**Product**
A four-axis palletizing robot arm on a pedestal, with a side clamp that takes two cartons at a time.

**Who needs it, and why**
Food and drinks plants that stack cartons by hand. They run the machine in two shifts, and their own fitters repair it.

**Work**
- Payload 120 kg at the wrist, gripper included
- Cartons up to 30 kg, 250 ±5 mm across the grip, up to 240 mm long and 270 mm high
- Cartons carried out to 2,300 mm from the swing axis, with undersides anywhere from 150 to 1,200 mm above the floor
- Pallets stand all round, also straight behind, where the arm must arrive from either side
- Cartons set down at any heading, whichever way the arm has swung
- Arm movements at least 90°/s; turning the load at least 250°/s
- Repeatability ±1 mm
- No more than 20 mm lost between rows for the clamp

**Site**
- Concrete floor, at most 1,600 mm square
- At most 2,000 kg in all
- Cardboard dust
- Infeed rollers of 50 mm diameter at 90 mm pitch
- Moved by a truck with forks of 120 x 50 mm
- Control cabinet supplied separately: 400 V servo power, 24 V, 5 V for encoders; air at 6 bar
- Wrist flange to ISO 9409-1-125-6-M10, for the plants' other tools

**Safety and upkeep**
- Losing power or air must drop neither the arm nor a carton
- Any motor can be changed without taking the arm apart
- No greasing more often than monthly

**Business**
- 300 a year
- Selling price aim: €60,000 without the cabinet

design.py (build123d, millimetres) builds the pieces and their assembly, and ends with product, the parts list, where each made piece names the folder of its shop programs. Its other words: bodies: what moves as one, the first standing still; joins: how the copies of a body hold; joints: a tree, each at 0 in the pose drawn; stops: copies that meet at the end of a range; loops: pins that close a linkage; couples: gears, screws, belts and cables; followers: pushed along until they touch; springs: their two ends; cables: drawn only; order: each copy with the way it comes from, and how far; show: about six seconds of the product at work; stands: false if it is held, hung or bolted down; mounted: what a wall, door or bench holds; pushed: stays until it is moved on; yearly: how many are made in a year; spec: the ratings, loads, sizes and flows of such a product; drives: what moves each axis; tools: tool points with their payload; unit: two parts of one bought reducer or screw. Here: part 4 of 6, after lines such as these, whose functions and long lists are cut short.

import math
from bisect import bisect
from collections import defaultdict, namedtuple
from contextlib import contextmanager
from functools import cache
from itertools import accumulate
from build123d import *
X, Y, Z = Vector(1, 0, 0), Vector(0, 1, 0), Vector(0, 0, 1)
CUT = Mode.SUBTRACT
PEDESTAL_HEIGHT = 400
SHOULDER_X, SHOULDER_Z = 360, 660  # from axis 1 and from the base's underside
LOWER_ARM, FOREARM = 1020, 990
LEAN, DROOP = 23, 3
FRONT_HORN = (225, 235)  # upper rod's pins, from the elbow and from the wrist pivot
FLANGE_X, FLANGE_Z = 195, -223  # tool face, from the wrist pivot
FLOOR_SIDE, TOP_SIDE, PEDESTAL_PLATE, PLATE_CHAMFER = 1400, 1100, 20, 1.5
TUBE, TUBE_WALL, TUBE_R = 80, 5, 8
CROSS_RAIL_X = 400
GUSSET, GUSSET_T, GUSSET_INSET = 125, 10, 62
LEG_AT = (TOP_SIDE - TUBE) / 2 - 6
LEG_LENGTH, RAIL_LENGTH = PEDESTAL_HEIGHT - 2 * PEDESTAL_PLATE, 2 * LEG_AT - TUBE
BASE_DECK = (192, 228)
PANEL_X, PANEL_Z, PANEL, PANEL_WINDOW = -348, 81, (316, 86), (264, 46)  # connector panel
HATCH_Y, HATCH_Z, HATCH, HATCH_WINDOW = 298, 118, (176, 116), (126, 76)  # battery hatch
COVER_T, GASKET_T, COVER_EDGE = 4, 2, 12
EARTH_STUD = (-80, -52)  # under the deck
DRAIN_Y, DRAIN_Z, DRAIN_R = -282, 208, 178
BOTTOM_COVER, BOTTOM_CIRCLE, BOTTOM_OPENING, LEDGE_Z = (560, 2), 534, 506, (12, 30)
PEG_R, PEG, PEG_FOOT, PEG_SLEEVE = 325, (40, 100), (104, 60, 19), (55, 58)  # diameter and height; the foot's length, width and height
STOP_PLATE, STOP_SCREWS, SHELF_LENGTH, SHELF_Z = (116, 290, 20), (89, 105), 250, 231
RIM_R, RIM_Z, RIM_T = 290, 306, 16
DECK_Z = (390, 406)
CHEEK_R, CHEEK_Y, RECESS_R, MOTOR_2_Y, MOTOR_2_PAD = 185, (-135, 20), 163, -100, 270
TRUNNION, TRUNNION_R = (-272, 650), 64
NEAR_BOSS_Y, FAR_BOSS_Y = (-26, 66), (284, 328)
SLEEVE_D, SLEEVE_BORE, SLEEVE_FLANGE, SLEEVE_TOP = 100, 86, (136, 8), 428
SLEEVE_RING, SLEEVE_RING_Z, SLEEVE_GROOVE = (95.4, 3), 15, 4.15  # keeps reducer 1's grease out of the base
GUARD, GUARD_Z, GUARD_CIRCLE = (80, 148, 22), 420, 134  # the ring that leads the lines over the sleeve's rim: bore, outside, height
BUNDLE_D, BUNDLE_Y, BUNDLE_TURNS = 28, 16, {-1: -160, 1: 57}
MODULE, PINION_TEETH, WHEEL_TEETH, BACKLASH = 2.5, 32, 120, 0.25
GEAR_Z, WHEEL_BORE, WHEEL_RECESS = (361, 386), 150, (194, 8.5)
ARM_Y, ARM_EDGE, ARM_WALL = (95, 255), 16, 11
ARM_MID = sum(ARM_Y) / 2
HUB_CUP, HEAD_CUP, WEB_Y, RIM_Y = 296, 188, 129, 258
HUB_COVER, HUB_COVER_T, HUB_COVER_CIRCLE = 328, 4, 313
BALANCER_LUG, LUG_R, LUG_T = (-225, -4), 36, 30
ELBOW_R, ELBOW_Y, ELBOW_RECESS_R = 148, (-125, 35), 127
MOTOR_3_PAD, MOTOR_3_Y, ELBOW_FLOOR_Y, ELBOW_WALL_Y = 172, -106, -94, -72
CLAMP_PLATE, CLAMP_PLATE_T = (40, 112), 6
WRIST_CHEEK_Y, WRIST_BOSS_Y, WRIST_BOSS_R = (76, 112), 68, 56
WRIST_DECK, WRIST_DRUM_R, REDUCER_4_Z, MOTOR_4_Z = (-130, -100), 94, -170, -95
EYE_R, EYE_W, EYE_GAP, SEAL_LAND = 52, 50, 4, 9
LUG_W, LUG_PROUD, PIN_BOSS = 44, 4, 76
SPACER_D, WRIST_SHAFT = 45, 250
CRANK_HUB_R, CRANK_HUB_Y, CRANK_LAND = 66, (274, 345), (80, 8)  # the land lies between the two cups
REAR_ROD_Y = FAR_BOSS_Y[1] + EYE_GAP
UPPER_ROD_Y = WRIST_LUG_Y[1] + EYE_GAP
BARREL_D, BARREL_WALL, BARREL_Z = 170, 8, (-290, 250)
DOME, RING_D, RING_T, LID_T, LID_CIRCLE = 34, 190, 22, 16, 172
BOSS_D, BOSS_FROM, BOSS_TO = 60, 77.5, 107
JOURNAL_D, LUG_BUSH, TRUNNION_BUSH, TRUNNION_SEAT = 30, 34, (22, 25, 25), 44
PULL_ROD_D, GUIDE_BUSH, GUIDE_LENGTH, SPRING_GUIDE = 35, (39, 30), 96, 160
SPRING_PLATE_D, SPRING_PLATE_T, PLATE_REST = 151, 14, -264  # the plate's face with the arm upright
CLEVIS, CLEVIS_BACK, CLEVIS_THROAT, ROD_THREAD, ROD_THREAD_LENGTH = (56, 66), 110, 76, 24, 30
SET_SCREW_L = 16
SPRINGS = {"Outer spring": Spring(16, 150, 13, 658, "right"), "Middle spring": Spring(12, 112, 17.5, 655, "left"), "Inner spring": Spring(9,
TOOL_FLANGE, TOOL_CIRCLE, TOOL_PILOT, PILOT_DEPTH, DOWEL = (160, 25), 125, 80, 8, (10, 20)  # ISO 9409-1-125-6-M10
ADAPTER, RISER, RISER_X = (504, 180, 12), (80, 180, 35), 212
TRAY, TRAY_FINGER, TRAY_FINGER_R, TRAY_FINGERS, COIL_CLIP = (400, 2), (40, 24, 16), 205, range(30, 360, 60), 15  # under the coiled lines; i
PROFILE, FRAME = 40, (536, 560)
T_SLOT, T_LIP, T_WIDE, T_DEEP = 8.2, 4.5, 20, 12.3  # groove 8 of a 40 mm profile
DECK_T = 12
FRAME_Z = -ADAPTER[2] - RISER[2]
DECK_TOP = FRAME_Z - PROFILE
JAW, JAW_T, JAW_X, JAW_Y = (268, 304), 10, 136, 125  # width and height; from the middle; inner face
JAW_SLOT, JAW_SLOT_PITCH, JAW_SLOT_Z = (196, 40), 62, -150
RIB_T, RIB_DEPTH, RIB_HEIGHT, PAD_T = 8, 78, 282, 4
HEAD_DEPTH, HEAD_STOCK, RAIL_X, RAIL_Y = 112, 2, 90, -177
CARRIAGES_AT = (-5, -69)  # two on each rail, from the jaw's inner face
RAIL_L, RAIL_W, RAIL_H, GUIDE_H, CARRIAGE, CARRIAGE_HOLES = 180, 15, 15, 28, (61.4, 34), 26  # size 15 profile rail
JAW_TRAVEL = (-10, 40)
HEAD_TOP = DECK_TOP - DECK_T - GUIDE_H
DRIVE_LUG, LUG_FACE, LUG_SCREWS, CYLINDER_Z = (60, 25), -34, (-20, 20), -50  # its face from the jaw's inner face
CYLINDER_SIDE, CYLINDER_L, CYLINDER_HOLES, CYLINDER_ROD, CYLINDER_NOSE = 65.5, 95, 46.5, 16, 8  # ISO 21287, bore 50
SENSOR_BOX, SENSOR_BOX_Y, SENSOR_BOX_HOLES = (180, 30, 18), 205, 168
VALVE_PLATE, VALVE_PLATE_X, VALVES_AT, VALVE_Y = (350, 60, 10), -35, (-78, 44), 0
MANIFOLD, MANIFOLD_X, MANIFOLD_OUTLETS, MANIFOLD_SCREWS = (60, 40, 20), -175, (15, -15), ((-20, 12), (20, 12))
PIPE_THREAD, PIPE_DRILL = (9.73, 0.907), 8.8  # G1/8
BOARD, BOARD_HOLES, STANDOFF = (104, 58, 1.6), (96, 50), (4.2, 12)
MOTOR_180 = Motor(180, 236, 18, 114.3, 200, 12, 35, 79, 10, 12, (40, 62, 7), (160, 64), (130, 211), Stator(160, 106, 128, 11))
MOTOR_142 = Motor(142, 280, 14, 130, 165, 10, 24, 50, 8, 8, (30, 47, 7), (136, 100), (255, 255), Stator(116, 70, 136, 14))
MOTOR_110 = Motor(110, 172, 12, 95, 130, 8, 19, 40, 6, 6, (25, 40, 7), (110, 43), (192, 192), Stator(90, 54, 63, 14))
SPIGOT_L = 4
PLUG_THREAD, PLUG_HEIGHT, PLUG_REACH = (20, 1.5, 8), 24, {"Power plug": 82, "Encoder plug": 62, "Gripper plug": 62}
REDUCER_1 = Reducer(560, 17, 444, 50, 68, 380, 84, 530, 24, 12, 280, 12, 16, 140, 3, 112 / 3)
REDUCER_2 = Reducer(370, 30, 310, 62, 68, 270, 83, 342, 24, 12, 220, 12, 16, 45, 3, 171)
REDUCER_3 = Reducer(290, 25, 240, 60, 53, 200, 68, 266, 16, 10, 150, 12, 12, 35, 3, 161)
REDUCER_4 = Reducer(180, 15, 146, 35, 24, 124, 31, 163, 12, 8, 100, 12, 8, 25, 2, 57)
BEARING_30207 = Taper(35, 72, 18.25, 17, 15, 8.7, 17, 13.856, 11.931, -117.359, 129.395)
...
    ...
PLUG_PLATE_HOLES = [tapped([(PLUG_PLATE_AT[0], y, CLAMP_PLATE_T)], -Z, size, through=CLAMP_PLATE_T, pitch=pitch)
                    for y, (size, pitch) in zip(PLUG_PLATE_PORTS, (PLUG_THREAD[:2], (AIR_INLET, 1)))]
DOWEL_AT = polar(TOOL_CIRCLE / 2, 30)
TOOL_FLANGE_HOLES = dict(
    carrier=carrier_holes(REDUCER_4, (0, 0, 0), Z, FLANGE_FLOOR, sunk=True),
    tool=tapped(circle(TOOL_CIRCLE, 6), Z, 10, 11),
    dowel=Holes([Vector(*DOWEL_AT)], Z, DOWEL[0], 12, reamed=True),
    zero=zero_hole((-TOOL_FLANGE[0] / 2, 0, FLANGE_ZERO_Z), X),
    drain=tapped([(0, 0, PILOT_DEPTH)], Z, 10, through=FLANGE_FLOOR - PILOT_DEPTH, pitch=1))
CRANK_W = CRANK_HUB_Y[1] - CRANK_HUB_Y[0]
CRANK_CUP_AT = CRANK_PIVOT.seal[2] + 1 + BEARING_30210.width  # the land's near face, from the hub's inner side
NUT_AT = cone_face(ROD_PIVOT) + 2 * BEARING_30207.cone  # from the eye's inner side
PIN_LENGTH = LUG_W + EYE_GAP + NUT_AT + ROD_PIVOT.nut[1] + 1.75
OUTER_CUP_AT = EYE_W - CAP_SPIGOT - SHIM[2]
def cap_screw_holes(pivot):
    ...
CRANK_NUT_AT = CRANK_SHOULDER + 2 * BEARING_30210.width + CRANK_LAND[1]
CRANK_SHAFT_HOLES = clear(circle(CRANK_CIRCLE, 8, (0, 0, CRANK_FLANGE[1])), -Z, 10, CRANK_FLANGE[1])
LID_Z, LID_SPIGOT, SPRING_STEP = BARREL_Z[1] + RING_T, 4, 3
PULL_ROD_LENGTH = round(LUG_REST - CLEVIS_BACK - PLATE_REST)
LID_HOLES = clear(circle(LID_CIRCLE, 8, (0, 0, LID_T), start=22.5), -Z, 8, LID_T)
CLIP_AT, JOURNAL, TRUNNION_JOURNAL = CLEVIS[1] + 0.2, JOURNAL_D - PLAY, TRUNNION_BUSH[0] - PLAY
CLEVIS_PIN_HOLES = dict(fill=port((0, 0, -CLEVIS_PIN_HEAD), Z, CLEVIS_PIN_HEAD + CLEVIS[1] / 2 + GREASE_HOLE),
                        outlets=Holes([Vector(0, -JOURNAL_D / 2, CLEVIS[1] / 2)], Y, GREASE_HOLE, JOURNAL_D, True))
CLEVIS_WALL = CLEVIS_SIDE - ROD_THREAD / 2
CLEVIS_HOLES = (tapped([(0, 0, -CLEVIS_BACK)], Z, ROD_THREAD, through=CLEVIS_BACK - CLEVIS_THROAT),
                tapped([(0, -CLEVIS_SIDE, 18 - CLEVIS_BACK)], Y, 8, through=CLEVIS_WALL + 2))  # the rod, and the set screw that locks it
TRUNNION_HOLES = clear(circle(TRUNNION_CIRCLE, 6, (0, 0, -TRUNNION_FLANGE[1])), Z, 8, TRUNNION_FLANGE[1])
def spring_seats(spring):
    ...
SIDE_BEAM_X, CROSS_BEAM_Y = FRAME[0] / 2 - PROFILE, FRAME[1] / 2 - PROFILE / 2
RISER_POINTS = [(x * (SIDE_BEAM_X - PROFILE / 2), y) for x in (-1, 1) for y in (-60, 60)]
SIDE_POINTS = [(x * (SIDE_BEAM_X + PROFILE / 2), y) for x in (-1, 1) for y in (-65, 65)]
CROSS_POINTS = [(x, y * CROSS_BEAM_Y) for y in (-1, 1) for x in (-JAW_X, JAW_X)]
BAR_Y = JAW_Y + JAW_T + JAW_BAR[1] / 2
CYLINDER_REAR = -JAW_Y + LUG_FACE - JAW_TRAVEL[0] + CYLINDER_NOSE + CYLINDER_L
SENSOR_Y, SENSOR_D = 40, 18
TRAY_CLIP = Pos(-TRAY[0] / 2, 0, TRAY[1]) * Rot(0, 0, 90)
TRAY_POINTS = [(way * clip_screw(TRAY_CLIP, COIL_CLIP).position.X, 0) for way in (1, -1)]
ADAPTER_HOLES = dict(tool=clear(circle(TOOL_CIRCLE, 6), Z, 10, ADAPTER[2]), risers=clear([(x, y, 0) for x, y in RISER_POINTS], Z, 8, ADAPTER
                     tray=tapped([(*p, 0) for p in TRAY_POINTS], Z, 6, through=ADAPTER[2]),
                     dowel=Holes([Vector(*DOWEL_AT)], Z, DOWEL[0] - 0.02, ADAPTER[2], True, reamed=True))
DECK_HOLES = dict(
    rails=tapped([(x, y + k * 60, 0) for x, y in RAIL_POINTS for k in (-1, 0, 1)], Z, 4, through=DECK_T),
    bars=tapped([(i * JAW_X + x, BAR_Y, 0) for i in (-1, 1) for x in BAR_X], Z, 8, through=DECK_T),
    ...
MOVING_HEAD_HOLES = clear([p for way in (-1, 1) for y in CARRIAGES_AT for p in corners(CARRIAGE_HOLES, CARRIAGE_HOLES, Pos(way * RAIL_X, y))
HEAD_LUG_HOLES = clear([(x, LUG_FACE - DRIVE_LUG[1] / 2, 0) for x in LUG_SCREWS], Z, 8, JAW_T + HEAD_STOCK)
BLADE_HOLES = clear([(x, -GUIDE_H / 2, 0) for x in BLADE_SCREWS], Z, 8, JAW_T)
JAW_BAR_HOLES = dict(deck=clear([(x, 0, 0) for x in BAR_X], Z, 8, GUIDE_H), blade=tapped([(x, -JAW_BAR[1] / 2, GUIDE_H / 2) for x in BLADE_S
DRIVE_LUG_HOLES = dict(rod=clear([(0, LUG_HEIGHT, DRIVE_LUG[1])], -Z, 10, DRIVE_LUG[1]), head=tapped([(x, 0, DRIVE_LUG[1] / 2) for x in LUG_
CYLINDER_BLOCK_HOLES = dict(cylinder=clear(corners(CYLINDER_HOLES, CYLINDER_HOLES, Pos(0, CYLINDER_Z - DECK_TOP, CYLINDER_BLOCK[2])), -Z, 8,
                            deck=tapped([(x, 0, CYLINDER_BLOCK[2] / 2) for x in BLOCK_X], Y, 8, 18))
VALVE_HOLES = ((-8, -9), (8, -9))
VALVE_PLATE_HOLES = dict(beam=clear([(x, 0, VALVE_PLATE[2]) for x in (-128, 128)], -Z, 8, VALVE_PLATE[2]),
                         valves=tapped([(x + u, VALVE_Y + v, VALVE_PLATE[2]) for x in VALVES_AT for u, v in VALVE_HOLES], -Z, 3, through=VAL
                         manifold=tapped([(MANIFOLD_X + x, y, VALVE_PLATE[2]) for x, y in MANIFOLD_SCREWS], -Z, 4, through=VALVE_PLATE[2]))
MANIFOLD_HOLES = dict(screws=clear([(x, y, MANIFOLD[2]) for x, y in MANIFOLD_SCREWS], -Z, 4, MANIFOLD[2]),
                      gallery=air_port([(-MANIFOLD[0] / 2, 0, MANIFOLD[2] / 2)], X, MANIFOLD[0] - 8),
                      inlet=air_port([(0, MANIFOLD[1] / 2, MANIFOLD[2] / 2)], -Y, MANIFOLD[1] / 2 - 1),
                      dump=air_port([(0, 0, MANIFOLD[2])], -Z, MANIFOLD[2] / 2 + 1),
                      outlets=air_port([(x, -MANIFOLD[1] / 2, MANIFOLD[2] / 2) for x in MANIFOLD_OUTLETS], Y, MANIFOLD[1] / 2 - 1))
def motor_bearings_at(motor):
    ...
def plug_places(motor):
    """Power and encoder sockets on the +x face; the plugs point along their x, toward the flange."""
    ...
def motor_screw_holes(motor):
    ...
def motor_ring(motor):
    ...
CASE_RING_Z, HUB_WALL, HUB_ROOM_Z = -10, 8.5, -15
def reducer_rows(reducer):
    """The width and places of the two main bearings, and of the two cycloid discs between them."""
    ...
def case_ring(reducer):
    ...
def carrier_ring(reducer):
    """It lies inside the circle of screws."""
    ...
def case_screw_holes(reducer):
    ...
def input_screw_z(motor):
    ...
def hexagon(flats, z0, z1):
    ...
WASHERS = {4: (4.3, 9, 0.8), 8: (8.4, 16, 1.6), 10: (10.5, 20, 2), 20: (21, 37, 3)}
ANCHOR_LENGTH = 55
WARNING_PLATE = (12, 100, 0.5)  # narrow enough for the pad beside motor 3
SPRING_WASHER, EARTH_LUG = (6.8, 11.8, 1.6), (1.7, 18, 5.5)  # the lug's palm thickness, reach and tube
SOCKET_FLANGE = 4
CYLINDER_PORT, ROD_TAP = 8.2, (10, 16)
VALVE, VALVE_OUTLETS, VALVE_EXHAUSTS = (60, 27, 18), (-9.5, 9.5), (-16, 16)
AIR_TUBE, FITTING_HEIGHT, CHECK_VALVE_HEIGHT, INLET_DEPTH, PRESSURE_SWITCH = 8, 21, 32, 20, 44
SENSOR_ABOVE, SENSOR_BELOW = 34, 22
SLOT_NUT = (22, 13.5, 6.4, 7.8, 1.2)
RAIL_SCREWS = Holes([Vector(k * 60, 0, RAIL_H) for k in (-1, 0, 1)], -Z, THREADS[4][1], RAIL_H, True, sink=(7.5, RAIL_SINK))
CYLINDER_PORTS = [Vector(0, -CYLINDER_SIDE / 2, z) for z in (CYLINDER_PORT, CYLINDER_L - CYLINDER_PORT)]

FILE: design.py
def make_cylinder():
    cap, half = 2 * CYLINDER_PORT, CYLINDER_SIDE / 2
    with BuildPart() as body:
        for z, size, height in ((0, CYLINDER_SIDE, cap), (cap, CYLINDER_SIDE - 0.6, CYLINDER_L - 2 * cap), (CYLINDER_L - cap, CYLINDER_SIDE, cap)):
            extrude(Plane.XY.offset(z) * oblong(size, size, 6.5), amount=height)
        add([Rot(0, 0, turn) * block((half - 4.5, half), (-2.6, 2.6), (cap, CYLINDER_L - cap)) for turn in (0, 90, 180)], mode=CUT)  # grooves for the switches
        add([rod(8, p, Z, 16) for p in corners(CYLINDER_HOLES, CYLINDER_HOLES)] + [rod(PIPE_THREAD[0], p, Y, 7.5) for p in CYLINDER_PORTS], mode=CUT)
        add([rod(6.8, p, Z, CYLINDER_L) for p in corners(CYLINDER_HOLES, CYLINDER_HOLES)] + [rod(CYLINDER_ROD + 0.2, (0, 0, cap), Z, CYLINDER_L)], mode=CUT)
    return body.part


def make_cylinder_rod():
    top = CYLINDER_L + CYLINDER_NOSE
    with BuildPart() as piston:
        add(turned(broken(ring(0, CYLINDER_ROD, 2 * CYLINDER_PORT, top))))
        add([rod(ROD_TAP[0], (0, 0, top), -Z, ROD_TAP[1]), *(block(sorted((6.5 * way, 9 * way)), (-8, 8), (top - 7, top)) for way in (-1, 1))], mode=CUT)
    return piston.part


def make_cylinder_switch():
    return flat(oblong(5.2, 4.4, 0.5), 24)


VALVE_PORTS = [aim((x, way * VALVE[1] / 2, VALVE[2] / 2), Y * way) for x, way in (*((x, 1) for x in VALVE_OUTLETS), (0, -1), *((x, -1) for x in VALVE_EXHAUSTS))]


def make_valve():
    long, tall, thick = VALVE[0] / 2, VALVE[1] / 2, VALVE[2]
    with BuildPart() as valve:
        add([block((-long, long), (-tall, tall), (0, thick)), block((-long - 5, long + 12), (0.5 - tall, tall - 0.5), (0.3, thick - 0.3))])
        add([at * rod(PIPE_THREAD[0], (0, 0, 0), -Z, 8) for at in VALVE_PORTS] + [rod(3.3, p, Z, thick) for p in VALVE_HOLES], mode=CUT)
    return valve.part


VALVE_GLAND = Vector(VALVE[0] / 2 + 46, VALVE[1] / 2 + 14, VALVE[2] / 2)


def make_valve_coil():
    x, tall, thick = VALVE[0] / 2 + 12, VALVE[1] / 2, VALVE[2]
    with BuildPart() as solenoid:
        add([block((x, x + 26), (-tall, tall - 1), (0.2, thick - 0.2)), block((x + 1, x + 26), (tall - 1, tall + 25), (1, thick - 1))])
        add([rod(13, VALVE_GLAND, -X, 12), rod(12, (x + 26, -0.5, thick / 2), X, 4)])
    return solenoid.part


def push_in_fitting(thread, flats, height, depth=6):
    """One with a long thread goes through a panel, and takes a tube at each end."""
    r = AIR_TUBE / 2
    with BuildPart() as fitting:
        add([hexagon(flats, 0, 5), turned(broken([(0, -depth), (thread / 2, -depth), (thread / 2, 0), (flats / 2 - 0.1, 0), (flats / 2 - 0.1, height - 2.5), (r + 1, height - 2.5),
                                                  (r + 1, height - 1.4), (r + 2, height - 1.4), (r + 2, height), (0, height)]))])
        add([rod(AIR_TUBE - 2, (0, 0, -depth), Z, depth + height), rod(AIR_TUBE + 0.2, (0, 0, height), -Z, 18.5)], mode=CUT)
        if depth == INLET_DEPTH:
            add(rod(AIR_TUBE + 0.2, (0, 0, -depth), Z, 18.5), mode=CUT)
    return fitting.part


def make_pressure_switch():
    with BuildPart() as switch:
        add([hexagon(17, 0, 7), turned(broken([(0, -6), (PIPE_THREAD[0] / 2, -6), (PIPE_THREAD[0] / 2, 0), (8, 0), (8, PRESSURE_SWITCH - 10), (4, PRESSURE_SWITCH - 10),
                                               (4, PRESSURE_SWITCH), (0, PRESSURE_SWITCH)]))])
    return switch.part


def make_silencer():
    """With the throttle screw, and its lock nut, that sets a jaw's speed."""
    with BuildPart() as silencer:
        add([hexagon(12, 0, 4), turned([(0, -6), (PIPE_THREAD[0] / 2, -6), (PIPE_THREAD[0] / 2, 0), (5.5, 0), (5, 13), (2, 13), (2, 21), (0, 21)]), hexagon(7, 13, 16)])
    return silencer.part


def make_dump_valve():
    """Shut, with its handle across; its outlet is open to the air."""
    with BuildPart() as valve:
        add([hexagon(17, 0, 5), hexagon(17, 22.5, 32), turned([(0, -6), (PIPE_THREAD[0] / 2, -6), (PIPE_THREAD[0] / 2, 0), (8, 0), (8, 30), (0, 30)])])
        add([rod(10, (0, 0, 14), -Y, 25), block((-11, 11), (-25, -16), (11.3, 16.7))])
        add([rod(6, (0, 0, -6), Z, 16), rod(PIPE_DRILL, (0, 0, 32), -Z, 12)], mode=CUT)
    return valve.part


def make_carton_sensor():
    with BuildPart() as sensor:
        add([hexagon(24, 0, 4), turned(broken([(0, -SENSOR_BELOW), (SENSOR_D / 2, -SENSOR_BELOW), (SENSOR_D / 2, SENSOR_ABOVE - 8), (5, SENSOR_ABOVE - 8), (5, SENSOR_ABOVE), (0, SENSOR_ABOVE)]))])
    return sensor.part


BOX_PORTS, BOX_PLUG = [Vector(15 * (k - 4.5), 0, SENSOR_BOX[2]) for k in range(10)], 22
BOX_SCREWS = clear([(i * SENSOR_BOX_HOLES / 2, 0, SENSOR_BOX[2]) for i in (-1, 1)], -Z, 4, SENSOR_BOX[2])


def make_sensor_box():
    """Ten M8 ports with their plugs; the trunk cable leaves at -x."""
    with BuildPart() as box:
        extrude(oblong(*SENSOR_BOX[:2], 4), amount=SENSOR_BOX[2])
        add([turned([(0, 0), (5, 0), (5, 10), (4, 10), (3, BOX_PLUG), (0, BOX_PLUG)], p) for p in BOX_PORTS])
        add(rod(14, (-SENSOR_BOX[0] / 2, 0, SENSOR_BOX[2] / 2), -X, 12))
        add(drilled(BOX_SCREWS), mode=CUT)
    return box.part


def make_slot_nut():
    """Its shoulders bear on z = 0, under the lips of a groove along x."""
    long, wide, thick, neck, rib = SLOT_NUT
    half = [(wide / 2 - 2.4, -thick), (wide / 2, -4), (wide / 2, 0), (neck / 2, 0), (neck / 2, rib)]
    with BuildPart() as piece:
        extrude(Plane.YZ.offset(-8) * outline([*half, *((-u, v) for u, v in reversed(half))]), amount=long, dir=X)
        add(rod(8, (0, 0, rib), -Z, thick + rib), mode=CUT)
    return piece.part


# ======== Where every copy stands, what it moves with, and the order in which the robot is built
# Screws are of class 12.9 on the reducers and 8.8 elsewhere, and go in with threadlocker; plugs and air fittings with thread sealant.

ROBOT = Pos(0, 0, PEDESTAL_HEIGHT)
SHOULDER = ROBOT * Pos(SHOULDER_X, 0, SHOULDER_Z)
LOWER = SHOULDER * Rot(0, LEAN, 0)
ELBOW = Pos((LOWER * Pos(0, 0, LOWER_ARM)).position)
FORE = ELBOW * Rot(0, DROOP, 0)
WRIST = Pos((FORE * Pos(FOREARM, 0, 0)).position)
TOOL = WRIST * Pos(FLANGE_X, 0, FLANGE_Z)
REAR_LINK = ROBOT * Pos(on_side(HORN_PIN, REAR_ROD_Y)) * Rot(0, LEAN - 90, 0)
UPPER_LINK = ELBOW * Pos(on_side(FRONT_HORN, UPPER_ROD_Y)) * Rot(0, DROOP, 0)
BARREL_AT, LUG_AT = (ROBOT * Pos(on_side(TRUNNION, ARM_MID))).position, (LOWER * Pos(on_side(BALANCER_LUG, ARM_MID))).position
PULL, PULL_LENGTH = (LUG_AT - BARREL_AT).normalized(), (LUG_AT - BARREL_AT).length
BALANCER = aim(BARREL_AT, PULL, Y.cross(PULL))
PLATE_Z = PULL_LENGTH - CLEVIS_BACK - PULL_ROD_LENGTH
OVER = Rot(180, 0, 0)

PLACES, BODIES, JOINS, STEPS = defaultdict(list), defaultdict(list), [], [[]]
SCREWS, RINGS, SEALS = {}, {}, {}


def listed(vector):
    return [round(v, 4) for v in vector]


def copies(piece, body, *places):
    """Adds copies of a piece to a body, and gives their names."""
    names = [f"{piece}-{len(PLACES[piece]) + k + 1}" for k in range(len(places))]
    PLACES[piece] += places
    BODIES[body] += names
    return names


def put(names, way=None, travel=0, **more):
    """The next step: these copies come from the side that `way` points to."""
    STEPS[-1].append({"put": names, **({"from": listed(way), "travel": travel} if way and "path" not in more else {}), **more})
    return names


def fit(piece, body, places, travel=0, way=Z, **more):
    """Copies that come along `way` of their own frame."""
    names = copies(piece, body, *places)
    return put(names, axis_of(places[0], way) if travel else None, travel, **more)


def join(names, others, how):
    JOINS.extend([name, other, how] for name in names for other in others)
    return names


@contextmanager
def aside(group):
    """Steps that are done on the bench."""
    STEPS.append([])
    yield
    steps = STEPS.pop()
    STEPS[-1].append({"group": group, "steps": steps})


def mouths(frame, holes, lift=0):
    """Places at the holes' mouths, or on the floors of their counterbores, with z pointing out."""
    return [frame * aim(p + holes.along * ((holes.sink[1] if holes.sink else 0) - lift), -holes.along) for p in holes.at]


def bolt(body, places, size, length, washers=False, travel=0, **more):
    if washers:
        fit(f"Washer M{size}", body, places, 12, **more)
        places = [at * Pos(0, 0, WASHERS[size][2]) for at in places]
    SCREWS[f"Screw M{size}x{length}"] = size, length
    return fit(f"Screw M{size}x{length}", body, places, travel or length + 4, **more)


def lay_ring(body, place, sizes, travel, way=Z):
    RINGS[name := "O-ring {:g}x{:g}".format(*sizes)] = sizes
    return fit(name, body, [place], travel, way)


def press_seal(body, place, sizes, housing, travel, way=-Z):
    SEALS[name := "Shaft seal {}x{}x{}".format(*sizes)] = sizes
    return join(fit(name, body, [place], travel, way), housing, "press")


def servo(motor, body, spinning, place, cap="cap", plugs_turn=0, rotor_turn=0):
    """A motor as it comes from its maker, with its seals and plugs."""
    name = f"Motor {motor.frame}"
    housing, stator = copies(f"{name} housing", body, place), copies(f"{name} stator", body, place)
    rotor = copies(f"{name} rotor", spinning, place * Rot(0, 0, rotor_turn))
    put([*housing, *stator, *rotor, *copies(f"{name} bearing", body, *(place * Pos(0, 0, z) for z in motor_bearings_at(motor))),
         *(copy for part in ("brake", "encoder", cap) for copy in copies(f"{name} {part}", body, place))])
    press_seal(body, place * Pos(0, 0, motor.seal[2] - SPIGOT_L) * OVER, motor.seal, housing, motor.reach + 20, Z)
    lay_ring(body, place * Pos(0, 0, 0.27 * motor_ring(motor)[1]), motor_ring(motor), motor.reach + 20, -Z)
    for plug, at in zip(("Power plug", "Encoder plug"), plug_places(motor)):
        fit(plug, body, [place * at * Rot(0, 0, plugs_turn)], 20)
    return stator + rotor


def gearbox(number, reducer, body, place, output, output_place, spinning, input_place):
    """A reducer as it comes from its maker, with its O-rings; gives its input and its carrier."""
    name, (_, bearings, discs) = f"Reducer {number}", reducer_rows(reducer)
    pair = copies(f"{name} input", spinning, input_place) + copies(f"{name} carrier", output, output_place)
    put([*copies(f"{name} case", body, place), *pair, *copies(f"{name} bearing", body, *(place * Pos(0, 0, z) for z in bearings)),
         *copies(f"{name} disc", output, *(output_place * Pos(0, 0, z) for z in discs))])
    lay_ring(body, place * Pos(0, 0, CASE_RING_Z), case_ring(reducer), reducer.inset + 40, -Z)
    lay_ring(output, output_place * Pos(0, 0, reducer.face - 0.27 * reducer.cord), carrier_ring(reducer), 20)
    join(fit("Dowel", output, [output_place * Pos(0, reducer.inner_circle / 2, reducer.face - DOWEL[1] / 2)], 20), pair[1:], "press")
    if reducer is REDUCER_1:
        lay_ring(output, output_place * Pos(0, DRAIN_R, reducer.face - 0.27 * DRAIN_RING[1]), DRAIN_RING, 20)
    return pair


def drive(number, joint, reducer, motor, body, place, output, output_place, motor_x, lengths, **motor_words):
    """A reducer on one side of a wall and its motor on the other; the input gear is screwed to the motor's shaft through the output.
    In service the motor comes out with its gear on it, and the arm stays together."""
    gap = GAPS[number]
    spinning, motor_place = f"{joint} rotor", aim((place * Pos(0, 0, -gap)).position, -axis_of(place), motor_x)
    with aside(f"reducer {number}"):
        GEARING[joint] = gearbox(number, reducer, body, place, output, output_place, spinning, motor_place)
    put([f"@reducer {number}"], axis_of(place), reducer.inset + gap)
    bolt(body, mouths(place, case_screw_holes(reducer)), reducer.screw, lengths[0])
    with aside(f"motor {number}"):
        MOTORS[joint] = servo(motor, body, spinning, motor_place, **motor_words)
    put([f"@motor {number}"], -axis_of(place), motor.reach + 60)
    bolt(body, mouths(motor_place, motor_screw_holes(motor)), motor.screw, lengths[1], travel=motor.length + 110)
    bolt(spinning, [motor_place * Pos(0, 0, input_screw_z(motor)) * OVER], motor.end_screw, lengths[2], travel=gap + reducer.face)
    MOTOR_PLACES[joint] = motor_place


def taper(bearing, outer_body, inner_body, place, travel, way):
    name = "Bearing 30207" if bearing is BEARING_30207 else "Bearing 30210"
    return put(copies(f"{name} cup", outer_body, place) + copies(f"{name} cone", inner_body, place), axis_of(place, way), travel)


def fill_eye(eye, body, pin_body, link):
    """Seal and two taper roller bearings, face to face, in an eye whose inner side lies on z = 0."""
    press_seal(body, eye, ROD_PIVOT.seal, link, 20)
    taper(BEARING_30207, body, pin_body, eye * Pos(0, 0, SEAL_LAND), EYE_W, Z)
    taper(BEARING_30207, body, pin_body, eye * Pos(0, 0, OUTER_CUP_AT) * OVER, EYE_W, -Z)
    fit("Rod spacer", pin_body, [eye], 30, -Z)


def close_eye(eye, body, piece="Bearing cap", pivot=ROD_PIVOT, width=EYE_W):
    """The cap is bedded on liquid gasket."""
    if pivot is ROD_PIVOT:
        fit("Shim", body, [eye * Pos(0, 0, OUTER_CUP_AT)], 20)
    fit(piece, body, [eye * Pos(0, 0, width)], 20)
    bolt(body, mouths(eye * Pos(0, 0, width), cap_screw_holes(pivot)), pivot.screw, 16)


def pin_eye(eye, body, pin_body):
    fit("Pivot pin", pin_body, [eye * Pos(0, 0, -EYE_GAP - LUG_W)], PIN_LENGTH + 30, -Z)
    fit("Shaft nut M35", pin_body, [eye * Pos(0, 0, NUT_AT)], 20)
    close_eye(eye, body)


def hold_conduit(body, place, length):
    fit("Conduit holder", body, [place], 30)
    bolt(body, [place * Pos(0, 0, HOLDER_FLOOR)], 6, length, travel=72)
    return place


def clip_lines(body, place, d):
    fit(f"Cable clip {d}", body, [place], 12)
    bolt(body, [clip_screw(place, d) * Pos(0, 0, LINE_CLIP[2])], 6, 12)


def warn(joint, motor, body, casting):
    """A plate on the motor's pad, beside its screws: the arm must be propped before they are loosened."""
    place = MOTOR_PLACES[joint] * Pos(-(motor.frame + WARNING_PLATE[0] + 3) / 2, 0)
    join(fit("Warning plate", body, [place], 40), casting, "glue")


GEARING, MOTORS, MOTOR_PLACES, HOLDERS = {}, {}, {}, {}
GAPS = {2: CHEEK_Y[1] - MOTOR_2_Y, 3: ELBOW_Y[1] - MOTOR_3_Y, 4: MOTOR_4_Z - REDUCER_4_Z}  # from a reducer's flange to its motor's

# The pedestal is welded, and anchored to the floor
floor_plate = fit("Floor plate", "frame", [Location()])
legs = join(fit("Leg", "frame", [Rot(0, 0, turn) * Pos(LEG_AT, LEG_AT, PEDESTAL_PLATE) * Rot(0, 0, 180) for turn in (0, 90, 180, 270)], 50), floor_plate, "weld")
RAIL_Z = PEDESTAL_HEIGHT - PEDESTAL_PLATE - TUBE / 2
rails = []
for k in range(4):
    turn = Rot(0, 0, 90 * k)
    rails += join(fit("Pedestal rail", "frame", [turn * aim((-RAIL_LENGTH / 2, LEG_AT, RAIL_Z), X, -Z)], 100, -X), [legs[k], legs[(k + 1) % 4]], "weld")
    for way, along in ((X, Y), (Y, X)):
        foot = way * (LEG_AT + TUBE / 2) + along * (LEG_AT + TUBE / 2 - GUSSET_INSET) + Z * PEDESTAL_PLATE - way.cross(Z) * GUSSET_T / 2
        join(fit("Gusset", "frame", [turn * aim(foot, way.cross(Z), way)], 40, X), [legs[k], *floor_plate], "weld")
rails += join(fit("Pedestal rail", "frame", [aim((way * CROSS_RAIL_X, -RAIL_LENGTH / 2, RAIL_Z), Y, -Z) for way in (-1, 1)], 100, -X), [rails[0], rails[2]], "weld")
top_plate = join(fit("Top plate", "frame", [UNDER_TOP := Pos(0, 0, PEDESTAL_HEIGHT - PEDESTAL_PLATE)], 50), legs + rails, "weld")
join(fit("Foot dowel", "frame", [ROBOT * Pos(p) for p in TOP_PLATE_HOLES["dowels"].at], 30), top_plate, "press")
anchors = fit("Anchor stud", "frame", [Pos(p + Z * ANCHOR_LENGTH) for p in ANCHOR_POINTS], 40)
fit("Washer M20", "frame", mouths(Location(), FLOOR_PLATE_HOLES), 50)
fit("Nut M20", "frame", mouths(Location(), FLOOR_PLATE_HOLES, WASHERS[20][2]), 50)

with aside("robot"):
    # Axis 1: the reducer is screwed under the turntable, and both are lowered onto the base
    fit("Base", "frame", [ROBOT])
    SWING_STOP = ROBOT * STOP_PLACE
    fit("Stop spacer", "frame", [SWING_STOP], 50)
    stop_peg = fit("Stop peg", "stop peg", [SWING_STOP], 50)
    fit("Stop plate", "frame", [SWING_STOP * Pos(0, 0, STOP_PLATE[2])], PEG[1])
    bolt("frame", mouths(SWING_STOP * Pos(0, 0, STOP_PLATE[2]), STOP_PLATE_HOLES), 12, 50)
    join(fit("Stop sleeve", "stop peg", [SWING_STOP * Pos(0, 0, PEG[1] - PEG_SLEEVE[1])], PEG[1]), stop_peg, "press")
    with aside("turntable"):
        turntable = fit("Turntable", "turntable", [ROBOT])
        fit("Screw plug", "turntable", mouths(ROBOT, TURNTABLE_HOLES["vents"]), 20)
        press_seal("turntable", ROBOT * Pos(0, 0, DECK_Z[0] + SLEEVE_SEAL[2] + 1) * OVER, SLEEVE_SEAL, turntable, 110, Z)
        fit("Cable guard", "turntable", [ROBOT * Pos(0, 0, GUARD_Z)], path=[[0, 0, 35], [0, 200, 0]])
        bolt("turntable", mouths(ROBOT * Pos(0, 0, GUARD_Z), GUARD_HOLES), 6, 16)
        place = ROBOT * Pos(0, 0, RIM_Z) * OVER
        with aside("reducer 1"):
            GEARING["swing"] = gearbox(1, REDUCER_1, "turntable", place, "frame", place, "centre gear", place)
            fit("Centre gear", "centre gear", [ROBOT * Pos(0, 0, GEAR_Z[0])], 40)
            bolt("centre gear", mouths(ROBOT * Pos(0, 0, GEAR_Z[0]), WHEEL_HOLES), 8, 30, travel=45)
        put(["@reducer 1"], -Z, 100)
        bolt("turntable", mouths(place, case_screw_holes(REDUCER_1)), REDUCER_1.screw, 35)
    put(["@turntable"], Z, 80)
    bolt("frame", mouths(ROBOT, BASE_HOLES["carrier"]), REDUCER_1.inner_screw, 55)
    with aside("sleeve"):
        fit("Cable sleeve", "frame", [ROBOT * Pos(0, 0, BASE_DECK[0])])
        lay_ring("frame", ROBOT * Pos(0, 0, BASE_DECK[0] + SLEEVE_RING_Z), SLEEVE_RING, SLEEVE_LENGTH)
    put(["@sleeve"], -Z, SLEEVE_TOP + 10)
    bolt("frame", mouths(ROBOT * Pos(0, 0, BASE_DECK[0]), SLEEVE_HOLES), 6, 20)
    for place in BASE_CLIPS.values():
        clip_lines("frame", ROBOT * place, BUNDLE_D)
    for place in (TABLE_CLIPS[1], BEAM_CLIP_PLACE):
        clip_lines("turntable", ROBOT * place, BUNDLE_D)
    with aside("lead bracket"):
        fit("Lead bracket", "turntable", [ROBOT * LEAD_BRACKET_PLACE])
        clip_lines("turntable", ROBOT * TABLE_CLIPS[-1], BUNDLE_D)
    put(["@lead bracket"], -Y, 60)
    bolt("turntable", mouths(ROBOT, TURNTABLE_HOLES["bracket"], CLAMP_PLATE_T), 6, 16)
    EARTH = ROBOT * aim((*EARTH_STUD, BASE_DECK[0]), -Z, -X)
    fit("Earth lug", "frame", [EARTH], 12)
    fit("Spring washer", "frame", [EARTH * Pos(0, 0, EARTH_LUG[0])], 12)
    bolt("frame", [EARTH * Pos(0, 0, EARTH_LUG[0] + SPRING_WASHER[2])], 6, 12)
    place = MOTOR_PLACES["swing"] = ROBOT * Pos(MOTOR_1_AT)
    with aside("motor 1"):
        MOTORS["swing"] = servo(MOTOR_180, "turntable", "swing rotor", place, "cover", rotor_turn=180 / PINION_TEETH)
        fit("Pinion", "swing rotor", [place * Rot(0, 0, 180 / PINION_TEETH)], 90, -Z)
        fit("Pinion washer", "swing rotor", [place * Pos(0, 0, PINION_SEAT) * OVER], 50)
        bolt("swing rotor", [place * Pos(0, 0, PINION_SEAT - PINION_WASHER[1]) * OVER], MOTOR_180.end_screw, 30, travel=70)
    put(["@motor 1"], Z, 140)
    bolt("turntable", mouths(place, motor_screw_holes(MOTOR_180)), MOTOR_180.screw, 35, travel=330)
    for holes in ("back_stop", "front_stop"):
        fit("Shoulder buffer", "turntable", mouths(ROBOT, TURNTABLE_HOLES[holes]), 24)
    HOLDERS["deck"] = hold_conduit("turntable", ROBOT * Pos(DECK_CLAMP) * Rot(0, 0, BUNDLE_TURNS[1]), 16)

    # Axis 2
    drive(2, "shoulder", REDUCER_2, MOTOR_180, "turntable", SHOULDER * aim((0, CHEEK_Y[1], 0), Y), "lower arm", LOWER * aim((0, CHEEK_Y[1], 0), Y),
          -X, (50, 35, 35), plugs_turn=90)
    warn("shoulder", MOTOR_180, "turntable", turntable)
    with aside("lower arm"):
        lower_arm = fit("Lower arm", "lower arm", [LOWER])
        join(fit("Lug bush", "lower arm", [LOWER * aim(on_side(BALANCER_LUG, LUG_Y[0]), Y)], 40), lower_arm, "press")
        fit("Buffer", "lower arm", mouths(LOWER, LOWER_ARM_HOLES["stop"]), 24)
        for holes in ("drain_2", "drain_3"):
            fit("Screw plug", "lower arm", mouths(LOWER, LOWER_ARM_HOLES[holes]), 20)
        HOLDERS["arm"] = [hold_conduit("lower arm", LOWER * place, 16) for place in ARM_HOLDERS]
        for place in GROMMET_PLACES:
            join(fit("Conduit grommet", "lower arm", [LOWER * place], 30), lower_arm, "snap")
    put(["@lower arm"], Y, 300)
    bolt("lower arm", mouths(LOWER, LOWER_ARM_HOLES["carrier_2"]), REDUCER_2.inner_screw, 50)
    place = LOWER * aim((0, RIM_Y, 0), Y)
    fit("Hub cover", "lower arm", [place], 20)
    bolt("lower arm", [place * Pos(p + Z * HUB_COVER_T) for p in circle(HUB_COVER_CIRCLE, 6)], 6, 16)

    # Axis 3: the forearm takes its drive on the bench
    with aside("forearm"):
        fit("Forearm", "forearm", [FORE])
        drive(3, "elbow", REDUCER_3, MOTOR_142, "forearm", FORE * aim((0, ELBOW_Y[1], 0), Y), "lower arm", LOWER * aim((0, ELBOW_Y[1], LOWER_ARM), Y),
              axis_of(FORE, -Z), (40, 30, 25))
        warn("elbow", MOTOR_142, "forearm", ["Forearm-1"])
        fit("Grease nipple", "forearm", mouths(FORE, FOREARM_HOLES["fill"]), 20)
        fit("Buffer", "forearm", [FORE * RISE_STOP], 24)
        HOLDERS["forearm"] = []
        for piece, place, points, holders in (("Cable bracket", BRACKET_PLACE, bracket_points, BRACKET_HOLDERS), *(("Clamp plate", at, clamp_points, [(0, 0, 0)]) for at in CLAMP_PLACES)):
            fit(piece, "forearm", [FORE * place], 20)
            bolt("forearm", [FORE * place * Pos(p + Z * CLAMP_PLATE_T) for p in points()], 6, 16)
            HOLDERS["forearm"] += [hold_conduit("forearm", FORE * place * Pos(x, y, CLAMP_PLATE_T) * Rot(0, 0, turn), 12) for x, y, turn in holders]
    put(["@forearm"], -Y, 100)
    bolt("lower arm", mouths(LOWER, LOWER_ARM_HOLES["carrier_3"]), REDUCER_3.inner_screw, 45)

    # The bell crank turns on a shaft of its own, in line with the elbow
    place = LOWER * aim((0, RIM_Y, LOWER_ARM), Y)
    fit("Crank shaft", "lower arm", [place], 20)
    bolt("lower arm", mouths(place, CRANK_SHAFT_HOLES), 10, 30)
    eye = ELBOW * aim((0, CRANK_HUB_Y[0], 0), Y)
    with aside("bell crank"):
        bell_crank = fit("Bell crank", "bell crank", [ELBOW])
        taper(BEARING_30210, "bell crank", "lower arm", eye * Pos(0, 0, CRANK_CUP_AT) * OVER, CRANK_W, Z)
        press_seal("bell crank", eye, CRANK_PIVOT.seal, bell_crank, 20)
    put(["@bell crank"], Y, 200)
    fit("Crank ring", "lower arm", [eye * Pos(0, 0, CRANK_CUP_AT)], CRANK_W)
    taper(BEARING_30210, "bell crank", "lower arm", eye * Pos(0, 0, CRANK_CUP_AT + CRANK_LAND[1]), CRANK_W, Z)
    fit("Shaft nut M50", "lower arm", [place * Pos(0, 0, CRANK_NUT_AT)], 20)
    close_eye(eye, "bell crank", "Crank cap", CRANK_PIVOT, CRANK_W)

    # The wrist, with axis 4
    eyes = [WRIST * aim((0, way * WRIST_BOSS_Y, 0), Y * way) for way in (-1, 1)]
    with aside("wrist"):
        wrist = fit("Wrist housing", "wrist", [WRIST])
        for eye in eyes:
            press_seal("wrist", eye, ROD_PIVOT.seal, wrist, 20)
        place = WRIST * Pos(FLANGE_X, 0, REDUCER_4_Z) * OVER
        drive(4, "flange", REDUCER_4, MOTOR_110, "wrist", place, "tool", place, -Y, (30, 25, 20))
        fit("Tool flange", "tool", [TOOL], 20, -Z)
        bolt("tool", mouths(TOOL, TOOL_FLANGE_HOLES["carrier"]), REDUCER_4.inner_screw, 25, travel=40)
        fit("Screw plug", "tool", mouths(TOOL, TOOL_FLANGE_HOLES["drain"]), 20)
        fit("Grease nipple", "wrist", mouths(WRIST, WRIST_HOLES["fill"]), 20)
        place = WRIST * Pos(0, 0, WRIST_DECK[1])
        fit("Plug plate", "wrist", [place], 30)
        bolt("wrist", mouths(WRIST, WRIST_HOLES["plug_plate"], CLAMP_PLATE_T), 6, 20)
        for piece, holes in zip(("Gripper plug", "Air inlet"), PLUG_PLATE_HOLES):
            fit(piece, "wrist", [mouths(place, holes)[0] * Rot(0, 0, 180)], 30)
        HOLDERS["wrist"] = hold_conduit("wrist", WRIST * WRIST_HOLDER, 16)
        clip_lines("wrist", WRIST * DRIVER_CLIP, COIL_CLIP)
    put(["@wrist"], X, 200)
    fit("Wrist shaft", "forearm", [WRIST * aim((0, 0, 0), -Y)], WRIST_SHAFT + 20)
    for eye in eyes:
        fit("Wrist spacer", "forearm", [eye], EYE_W + 20)
        taper(BEARING_30207, "wrist", "forearm", eye * Pos(0, 0, OUTER_CUP_AT) * OVER, EYE_W, -Z)
        fit("Shaft nut M35", "forearm", [eye * Pos(0, 0, NUT_AT)], 20)
    for eye in eyes:
        close_eye(eye, "wrist")

    # The two levelling rods
    for piece, body, place, way, eyes in (
            ("Rear rod", "rear rod", REAR_LINK, Y, ((aim((0, 0, 0), Y), "turntable"), (aim((LOWER_ARM, 0, 0), Y), "bell crank"))),
            ("Upper rod", "upper rod", UPPER_LINK, Z, ((aim((0, EYE_W, 0), -Y), "bell crank"), (aim((FOREARM, 0, 0), Y), "wrist")))):
        with aside(body):
            link = fit(piece, body, [place])
            for eye, pin_body in eyes:
                fill_eye(place * eye, body, pin_body, link)
        put([f"@{body}"], way, 150)
        for eye, pin_body in eyes:
            pin_eye(place * eye, body, pin_body)

    # The balancer is welded, and closed in a press
    with aside("balancer"):
        barrel = fit("Barrel", "barrel", [BALANCER])
        join(fit("Barrel dome", "barrel", [BALANCER * Pos(0, 0, BARREL_Z[0])], 30, -Z), barrel, "weld")
        join(fit("Barrel ring", "barrel", [BALANCER * Pos(0, 0, BARREL_Z[1])], 30), barrel, "weld")
        for way in (-1, 1):
            place = BALANCER * aim((0, 0, 0), Y * way)
            trunnion_boss = join(fit("Trunnion boss", "barrel", [place], 30), barrel, "weld")
            join(fit("Trunnion bush", "barrel", [place * Pos(0, 0, BOSS_TO - TRUNNION_BUSH[2])], 30), trunnion_boss, "press")
        place = BALANCER * Pos(0, 0, PLATE_Z)
        with aside("pull rod"):
            fit("Pull rod", "pull rod", [place])
            fit("Spring plate", "pull rod", [place], 70, -Z)
            fit("Spring guide", "pull rod", [place], PULL_ROD_LENGTH + 40)
            fit("Lock nut", "pull rod", [place * Pos(0, 0, -SPRING_PLATE_T) * OVER], 40)
        put(["@pull rod"], PULL, 580)
        for piece, spring in SPRINGS.items():
            fit(piece, "barrel", [BALANCER * Pos(0, 0, spring_seats(spring)[0])], 590)
        place = BALANCER * Pos(0, 0, LID_Z)
        with aside("lid"):
            lid = fit("Barrel lid", "barrel", [place])
            join(fit("Guide bush", "barrel", [place * Pos(0, 0, LID_T - GUIDE_BUSH[1])], 40), lid, "press")
            join(fit("Guide bush", "barrel", [place * Pos(0, 0, LID_T - GUIDE_LENGTH)], 40, -Z), lid, "press")
        put(["@lid"], PULL, 200)
        bolt("barrel", mouths(place, LID_HOLES), 8, 25)
        place = BALANCER * Pos(0, 0, PULL_LENGTH)
        clevis = fit("Clevis", "pull rod", [place], 40)
        fit("Set screw", "pull rod", mouths(place, CLEVIS_HOLES[1], SET_SCREW_L - CLEVIS_WALL), 20)
    put(["@balancer"], -PULL, 650)
    for piece, y, way in (("Near trunnion", NEAR_BOSS_Y[0], Y), ("Far trunnion", FAR_BOSS_Y[1], -Y)):
        place = ROBOT * aim(on_side(TRUNNION, y), way)
        fit(piece, "turntable", [place], 130, -Z)
        bolt("turntable", mouths(place, TRUNNION_HOLES), 8, 25)
    place = aim(LUG_AT + Y * CLEVIS[1] / 2, -Y)
    clevis_pin = join(fit("Clevis pin", "pull rod", [place], 90, -Z), clevis, "press")
    join(fit("Circlip 30", "pull rod", [place * Pos(0, 0, CLIP_AT + 0.05)], 12), clevis_pin, "snap")
    fit("Grease nipple", "pull rod", mouths(place, CLEVIS_PIN_HOLES["fill"]), 20)

    # Grease ports, the connector panel and the encoders' batteries
    for holes in ("fill_1", "fill_2"):
        fit("Grease nipple", "turntable", mouths(ROBOT, TURNTABLE_HOLES[holes]), 20)
    fit("Screw plug", "frame", mouths(ROBOT, BASE_HOLES["drain"]), 20)
    PANEL_FACE, HATCH_FACE = (ROBOT * at * Pos(0, 0, 0.85 * GASKET_T + COVER_T) for at in (PANEL_PLACE, HATCH_PLACE))
    fit("Panel gasket", "frame", [ROBOT * PANEL_PLACE], 20)
    with aside("panel"):
        fit("Connector panel", "frame", [PANEL_FACE * Pos(0, 0, -COVER_T)])
        fit("Socket", "frame", [PANEL_FACE * Pos(way * SOCKET_X, 0) for way in (-1, 1)], 30)
        bolt("frame", mouths(PANEL_FACE * Pos(0, 0, -COVER_T), PANEL_HOLES, SOCKET_FLANGE), 4, 8, travel=40)
        fit("Air inlet", "frame", [PANEL_FACE], 30)
    put(["@panel"], -X, 40)
    bolt("frame", [PANEL_FACE * Pos(p) for p in cover_points(PANEL)], 6, 16)
    fit("Hatch gasket", "frame", [ROBOT * HATCH_PLACE], 20)
    BOARD_PLACE = HATCH_FACE * Pos(0, 0, -STANDOFF[1]) * OVER
    with aside("hatch"):
        hatch = fit("Battery hatch", "frame", [HATCH_FACE * Pos(0, 0, -COVER_T)])
        join(fit("Standoff", "frame", [HATCH_FACE * Pos(p) * OVER for p in corners(*BOARD_HOLES)], 20, -Z), hatch, "press")
        fit("Battery board", "frame", [BOARD_PLACE], 20)
        bolt("frame", [BOARD_PLACE * Pos(p + Z * BOARD[2]) for p in corners(*BOARD_HOLES)], 3, 8)
    put(["@hatch"], Y, 50)
    bolt("frame", [HATCH_FACE * Pos(p) for p in cover_points(HATCH)], 6, 16)
    fit("Bottom cover", "frame", [ROBOT * Pos(0, 0, LEDGE_Z[0]) * OVER], 30)  # bedded on liquid gasket
    bolt("frame", mouths(ROBOT, BASE_HOLES["bottom"], BOTTOM_COVER[1]), 6, 12)
put(["@robot"], Z, 50)
for way in (-1, 1):
    bolt("frame", [at for at in mouths(ROBOT, BASE_HOLES["feet"]) if at.position.Y * way > 0], 20, 80, washers=True, path=[[0, 0, 85], [0, 300 * way, 0]])
for piece, lift in (("Washer M20", 0), ("Nut M20", WASHERS[20][2])):  # through the pedestal's open side
    fit(piece, "frame", mouths(UNDER_TOP, TOP_PLATE_HOLES["bolts"], lift), path=[[0, 0, -2 * TUBE], [0, -TOP_SIDE, 0]])


def weld_jaw(body, place):
    """A moving jaw: head, slotted plate and three ribs, with its rubber pad. The place is the top of the plate's inner face."""
    head = fit("Moving jaw head", body, [place])
    plate = join(fit("Jaw plate", body, [place * aim((0, 0, 0), -Y)], 30, -Y), head, "weld")
    join(fit("Jaw rib", body, [place * aim((k * JAW_SLOT_PITCH + RIB_T / 2, -JAW_T, 0), -X, -Y) for k in (-1, 0, 1)], 100, X), head + plate, "weld")
    join(fit("Jaw pad", body, [place * aim((0, PAD_T, 0), -Y)], 30, -Z), plate, "glue")


def slot_nuts(frame, points, z, way):
    """Nuts slid along the grooves of a beam's face at z; `way` points out of that face."""
    for at in [frame * aim((x, y, z), way, Y if abs(y) < CROSS_BEAM_Y else X) * Pos(0, 0, -T_LIP) for x, y in points]:
        slide_in(at)


def slide_in(at):
    along = axis_of(at, X)
    fit("Slot nut", "tool", [at], 300, X if (at.position - TOOL.position).dot(along) > 0 else -X)


DECK = TOOL * Pos(0, 0, DECK_TOP - DECK_T)
VALVE_FACE = TOOL * aim((-FRAME[0] / 2, 0, FRAME_Z - PROFILE / 2), -X, -Y)  # low enough for the tubes to pass under the wrist's conduit
VALVE_PLACES = [VALVE_FACE * Pos(x, VALVE_Y, VALVE_PLATE[2]) for x in VALVES_AT]
MANIFOLD_PLACE = VALVE_FACE * Pos(MANIFOLD_X, 0, VALVE_PLATE[2])
JAWS, CYLINDERS, CYLINDER_PLACES = {"left jaw": -1, "right jaw": 1}, {}, {}

with aside("gripper"):
    fit("Gripper deck", "tool", [DECK])
    for body, way in JAWS.items():
        x, name = way * JAW_X, body.split()[0]
        # the moving jaw runs on two rails
        for rail_x in (x - RAIL_X, x + RAIL_X):
            place = DECK * aim((rail_x, RAIL_Y, 0), -Z, Y)
            carriages = copies("Carriage", body, *(DECK * aim((rail_x, y - JAW_Y, 0), -Z, Y) for y in CARRIAGES_AT))
            put(copies("Rail", "tool", place) + carriages, -Z, 20)
            for at, shifts in zip(mouths(place, RAIL_SCREWS), ((), (-9, -21), (-24, -24))):  # the carriages are slid clear of each screw
                bolt("tool", [at], 4, 20, travel=30, **({"aside": {name: [0, y, 0] for name, y in zip(carriages, shifts)}} if shifts else {}))
        place = TOOL * Pos(x, -JAW_Y, HEAD_TOP - JAW_T)
        with aside(body):
            weld_jaw(body, place)
            lug = place * aim((0, LUG_FACE, JAW_T + HEAD_STOCK), -Y)
            fit("Drive lug", body, [lug], 20, Y)
            bolt(body, mouths(place, HEAD_LUG_HOLES), 8, 30, washers=True)
        put([f"@{body}"], -Z, 130)
        bolt(body, mouths(place, MOVING_HEAD_HOLES), 4, 14)
        # its cylinder
        place = TOOL * aim((x, CYLINDER_REAR, DECK_TOP), Y, -X)
        cylinder = CYLINDER_PLACES[body] = TOOL * aim((x, CYLINDER_REAR, CYLINDER_Z), -Y, Z * -way)
        with aside(f"{name} cylinder"):
            CYLINDERS[body] = put(copies("Cylinder", "tool", cylinder) + copies("Cylinder rod", body, cylinder * Pos(0, 0, -JAW_TRAVEL[0])))
            fit("Cylinder block", "tool", [place], 20)
            bolt("tool", mouths(place, CYLINDER_BLOCK_HOLES["cylinder"]), 8, 35)
            fit("Air fitting", "tool", [cylinder * aim(p, -Y) for p in CYLINDER_PORTS], 20)
            join(fit("Cylinder switch", "tool", [cylinder * Pos(0, CYLINDER_SIDE / 2 - 2.3, z) for z in (20, 52)], 20, Y), CYLINDERS[body][:1], "clamp")
        put([f"@{name} cylinder"], Z, 100)
        bolt("tool", [at for at in mouths(DECK, DECK_HOLES["blocks"]) if (at.position - TOOL.position).X * way > 0], 8, 30)
        bolt(body, mouths(lug, DRIVE_LUG_HOLES["rod"]), ROD_TAP[0], 40, washers=True)
        # the fixed jaw
        bar, place = TOOL * Pos(x, BAR_Y, HEAD_TOP), DECK * aim((x, JAW_Y, 0), Y, -X)
        with aside(f"{name} fixed jaw"):
            fit("Jaw bar", "tool", [bar])
            blade = fit("Fixed blade", "tool", [place], 20, -Z)
            bolt("tool", mouths(place, BLADE_HOLES), 8, 30, washers=True)
            join(fit("Blade pad", "tool", [place * Pos(0, -GUIDE_H - JAW_T, -PAD_T)], 30, -Z), blade, "glue")
        put([f"@{name} fixed jaw"], -Z, 50)
        bolt("tool", mouths(bar, JAW_BAR_HOLES["deck"]), 8, 40, washers=True)
    SENSOR_PLACES = [TOOL * Pos(way * JAW_X, SENSOR_Y, DECK_TOP) for way in (-1, 1)]
    fit("Carton sensor", "tool", SENSOR_PLACES, 40)
    BOX_PLACE = TOOL * Pos(0, SENSOR_BOX_Y, DECK_TOP)
    fit("Sensor box", "tool", [BOX_PLACE], 20)
    bolt("tool", mouths(BOX_PLACE, BOX_SCREWS), 4, 25)
    # the frame of slotted profiles
    for way in (-1, 1):
        with aside(f"side beam {(way + 3) // 2}"):
            fit("Side beam", "tool", [TOOL * aim((way * SIDE_BEAM_X, 0, FRAME_Z - PROFILE / 2), Y)])
            slot_nuts(TOOL, [p for p in SIDE_POINTS if p[0] * way > 0], DECK_TOP, -Z)
            slot_nuts(TOOL, [p for p in RISER_POINTS if p[0] * way > 0], FRAME_Z, Z)
            for p in VALVE_PLATE_HOLES["beam"].at if way < 0 else ():
                slide_in(VALVE_FACE * Pos(p.X, p.Y, -T_LIP))
        put([f"@side beam {(way + 3) // 2}"], Z, 60)
        with aside(f"cross beam {(way + 3) // 2}"):
            fit("Cross beam", "tool", [TOOL * aim((0, way * CROSS_BEAM_Y, FRAME_Z - PROFILE / 2), X)])
            slot_nuts(TOOL, [p for p in CROSS_POINTS if p[1] * way > 0], DECK_TOP, -Z)
        put([f"@cross beam {(way + 3) // 2}"], Z, 60)
    bolt("tool", mouths(DECK, DECK_HOLES["beams"]), 8, 25, washers=True)
    fit("Riser", "tool", [TOOL * Rot(0, 0, turn) * Pos(RISER_X, 0, FRAME_Z) for turn in (0, 180)], 40)
    place = TOOL * Pos(0, 0, -ADAPTER[2])
    with aside("adapter"):
        adapter = fit("Adapter plate", "tool", [place])
        join(fit("Centring ring", "tool", [TOOL], 30, -Z), adapter, "press")
        join(fit("Dowel", "tool", [place * Pos(*DOWEL_AT)], 20), adapter, "press")
    put(["@adapter"], Z, 30)
    bolt("tool", [TOOL * Pos(p) for p in RISER_POINTS], 8, 60, washers=True)
    fit("Coil tray", "tool", [TOOL], 30)
    clip_lines("tool", TOOL * TRAY_CLIP, COIL_CLIP)
    bolt("tool", [TOOL * Pos(*TRAY_POINTS[1], TRAY[1])], 6, 12)
    # the two valves
    fit("Valve plate", "tool", [VALVE_FACE], 20)
    bolt("tool", mouths(VALVE_FACE, VALVE_PLATE_HOLES["beam"]), 8, 20)
    for place in VALVE_PLACES:
        put(copies("Valve", "tool", place) + copies("Valve coil", "tool", place), -X, 30)
        bolt("tool", [place * Pos(*p, VALVE[2]) for p in VALVE_HOLES], 3, 25)
        fit("Air fitting", "tool", [place * at for at in VALVE_PORTS[:2]], 12)
        fit("Air fitting", "tool", [place * VALVE_PORTS[2]], 12)
        fit("Silencer", "tool", [place * at for at in VALVE_PORTS[3:]], 12)
    # the manifold that feeds them
    with aside("manifold"):
        fit("Air manifold", "tool", [MANIFOLD_PLACE])
        for piece, port_name in (("Check valve", "inlet"), ("Air fitting", "outlets"), ("Pressure switch", "gallery")):
            fit(piece, "tool", mouths(MANIFOLD_PLACE, MANIFOLD_HOLES[port_name]), 12)
        fit("Dump valve", "tool", mouths(MANIFOLD_PLACE, MANIFOLD_HOLES["dump"]), 12)
    put(["@manifold"], -X, 30)
    bolt("tool", mouths(MANIFOLD_PLACE, MANIFOLD_HOLES["screws"]), 4, 30, washers=True)
put(["@gripper"], -Z, 50)
bolt("tool", mouths(TOOL * Pos(0, 0, -ADAPTER[2]), ADAPTER_HOLES["tool"]), 10, 25, washers=True)


# ======== Cables

def station(body, frame, at, along):
    return [body, listed((frame * Pos(at)).position), listed(axis_of(frame, Vector(along).normalized()))]


def held(body, holder, x, offset):
    """In a conduit holder, or in the mouth of the conduit that it holds."""
    return station(body, holder, (x, offset[0], HOLDER_HEIGHT + offset[1]), X)


def plugged(body, piece, number):
    """Into the back of a motor's plug."""
    return station(body, PLACES[piece][number - 1], (PLUG_REACH[piece], 0, PLUG_HEIGHT), -X)


def piped(number, way):
    return station("tool", PLACES["Air fitting"][number - 1], (0, 0, FITTING_HEIGHT), Z * way)


def cable(d, finish, *stations):
    return {"d": d, "finish": finish, "through": list(stations)}


def bundled(body, lane, at, turn, climb=0):
    """In a bundle of axis 1, which heads `turn` degrees from x and rises by `climb`."""
    return station(body, ROBOT * Pos(at) * Rot(0, 0, turn) * Rot(0, -climb, 0), (0, *lane), X)


def risen(line, finish, panel_at, *onward):
    """From the connector panel to its bundle's clip, round a slack loop in the base, up the sleeve, and over the guard to the turntable's clip.
    Nothing grips it in the metre between the clips, so the swing twists it by 180 degrees a metre at most."""
    way = 1 if line in LANES else -1
    lane, turn, middle = (LANES | MOTOR_LANES)[line], BUNDLE_TURNS[way], Pos(0, 0, BUNDLE_D / 2 + LINE_CLIP[1])
    return cable(LINES[line], finish, station("frame", PANEL_FACE, (*panel_at, -INLET_DEPTH), -Z), bundled("frame", lane, (BASE_CLIPS[way] * middle).position, 0),
                 *(bundled("frame", lane, (x, way * y, z), way * heading, climb) for x, y, z, heading, climb in TWIST_LOOP),
                 bundled("turntable", lane, (0, way * BUNDLE_Y, GUARD_Z - 6), turn, 90), bundled("turntable", lane, Vector(0, way * BUNDLE_Y, GUARD_Z + 54) + polar(60, turn), turn),
                 bundled("turntable", lane, (TABLE_CLIPS[way] * middle).position, turn if way > 0 else -180), *onward)


def to_turntable(line, finish, panel_at, *onward):
    """From the lead bracket round a service loop, which lets a motor be drawn with its plugs on, and along the beam behind motor 1."""
    lane, middle = MOTOR_LANES[line], Pos(0, 0, BUNDLE_D / 2 + LINE_CLIP[1])
    return risen(line, finish, panel_at, *(bundled("turntable", lane, at, -180, climb) for *at, climb in LEAD_LOOP),
                 bundled("turntable", lane, (BEAM_CLIP_PLACE * middle).position, -180, 180), *onward)


POWER, SIGNAL, EARTH_WIRE, AIR, CONDUIT = "#e0631c plastic", "#2f7d45 plastic", "#7fb52a plastic", "black plastic", "black rubber"
on_table, on_arm = (lambda at, along: station("turntable", ROBOT, at, along)), (lambda at, along: station("lower arm", LOWER, at, along))
on_forearm, on_wrist = (lambda at, along: station("forearm", FORE, at, along)), (lambda at, along: station("wrist", WRIST, at, along))
on_tool, on_base = (lambda at, along: station("tool", TOOL, at, along)), (lambda at, along: station("frame", ROBOT, at, along))
ARRIVAL, DEPARTURE, *FOREARM_HOLDERS = HOLDERS["forearm"]
LANES = dict(power_3=(-8, 3), encoder_3=(-3, -9.5), power_4=(2, 9.5), encoder_4=(7, -7), gripper=(9.5, 3), air=(1, 0))  # each line's place in the conduits
MOTOR_LANES = dict(power_1=(-7.5, 0), encoder_1=(0, 10), power_2=(7.5, 0), encoder_2=(0, -10))
LINES = dict(power_1=13, encoder_1=8, power_2=13, encoder_2=8, power_3=11, encoder_3=8, power_4=8, encoder_4=7, gripper=8, air=AIR_TUBE)  # diameters; all are torsion-rated
TWIST_LOOP = ((-20, 115, 62, 32, -8), (100, 150, 50, -5, 0), (160, 82, 50, -90, 0), (92, BUNDLE_Y, 62, -180, 15), (0, BUNDLE_Y, 170, -180, 90))  # x, y, z, heading, climb
LEAD_LOOP = ((-255, -83, 431, -34), (-329, -76, 439, 45), (-318, -68, 548, 137), (-170, -54, 546, 178))  # x, y, z, climb
COIL_R, COIL_ANGLES = (118, 166), range(270, 1891, 90)  # clockwise from x
TUBE_LANES = (-114, -193, -126, -138)  # y of the cylinders' four tubes under the tray


def up_the_arm(lane=(0, 0)):
    """The first conduit's way, from the turntable to the forearm's bracket; both conduits are slit, and are clipped on over the lines.
    Its loop hangs beside the shoulder's hub, and is long enough to go round the hub with the arm right back;
    a second loop stands over the elbow, between a holder on each link."""
    return [held("turntable", HOLDERS["deck"], -14, lane), on_table((182, 322, 412), (0.4, 0.75, -0.75)), on_table((252, 380, 318), (1, 0.4, -0.85)),
            on_table((392, 394, 298), (1, 0, 0.5)), on_table((470, 378, 428), (0.25, -0.15, 1)),
            on_arm((148, 272, 205), (-0.06, -0.45, 1)), *(held("lower arm", holder, 0, lane) for holder in HOLDERS["arm"][:2]),
            *(on_arm((at * Pos(0, 0, -ARM_WALL / 2)).position, (-0.88, 0, 0.48)) for at in GROMMET_PLACES), held("lower arm", HOLDERS["arm"][2], 0, lane),
            on_arm((-232, 172, 1092), (-0.1, -0.45, 1)), on_arm((-186, 30, 1250), (0.62, -1, 0.55)), on_forearm((56, -138, 290), (1, -0.15, -0.2)),
            *(held("forearm", ARRIVAL, x, lane) for x in (-14, 14))]
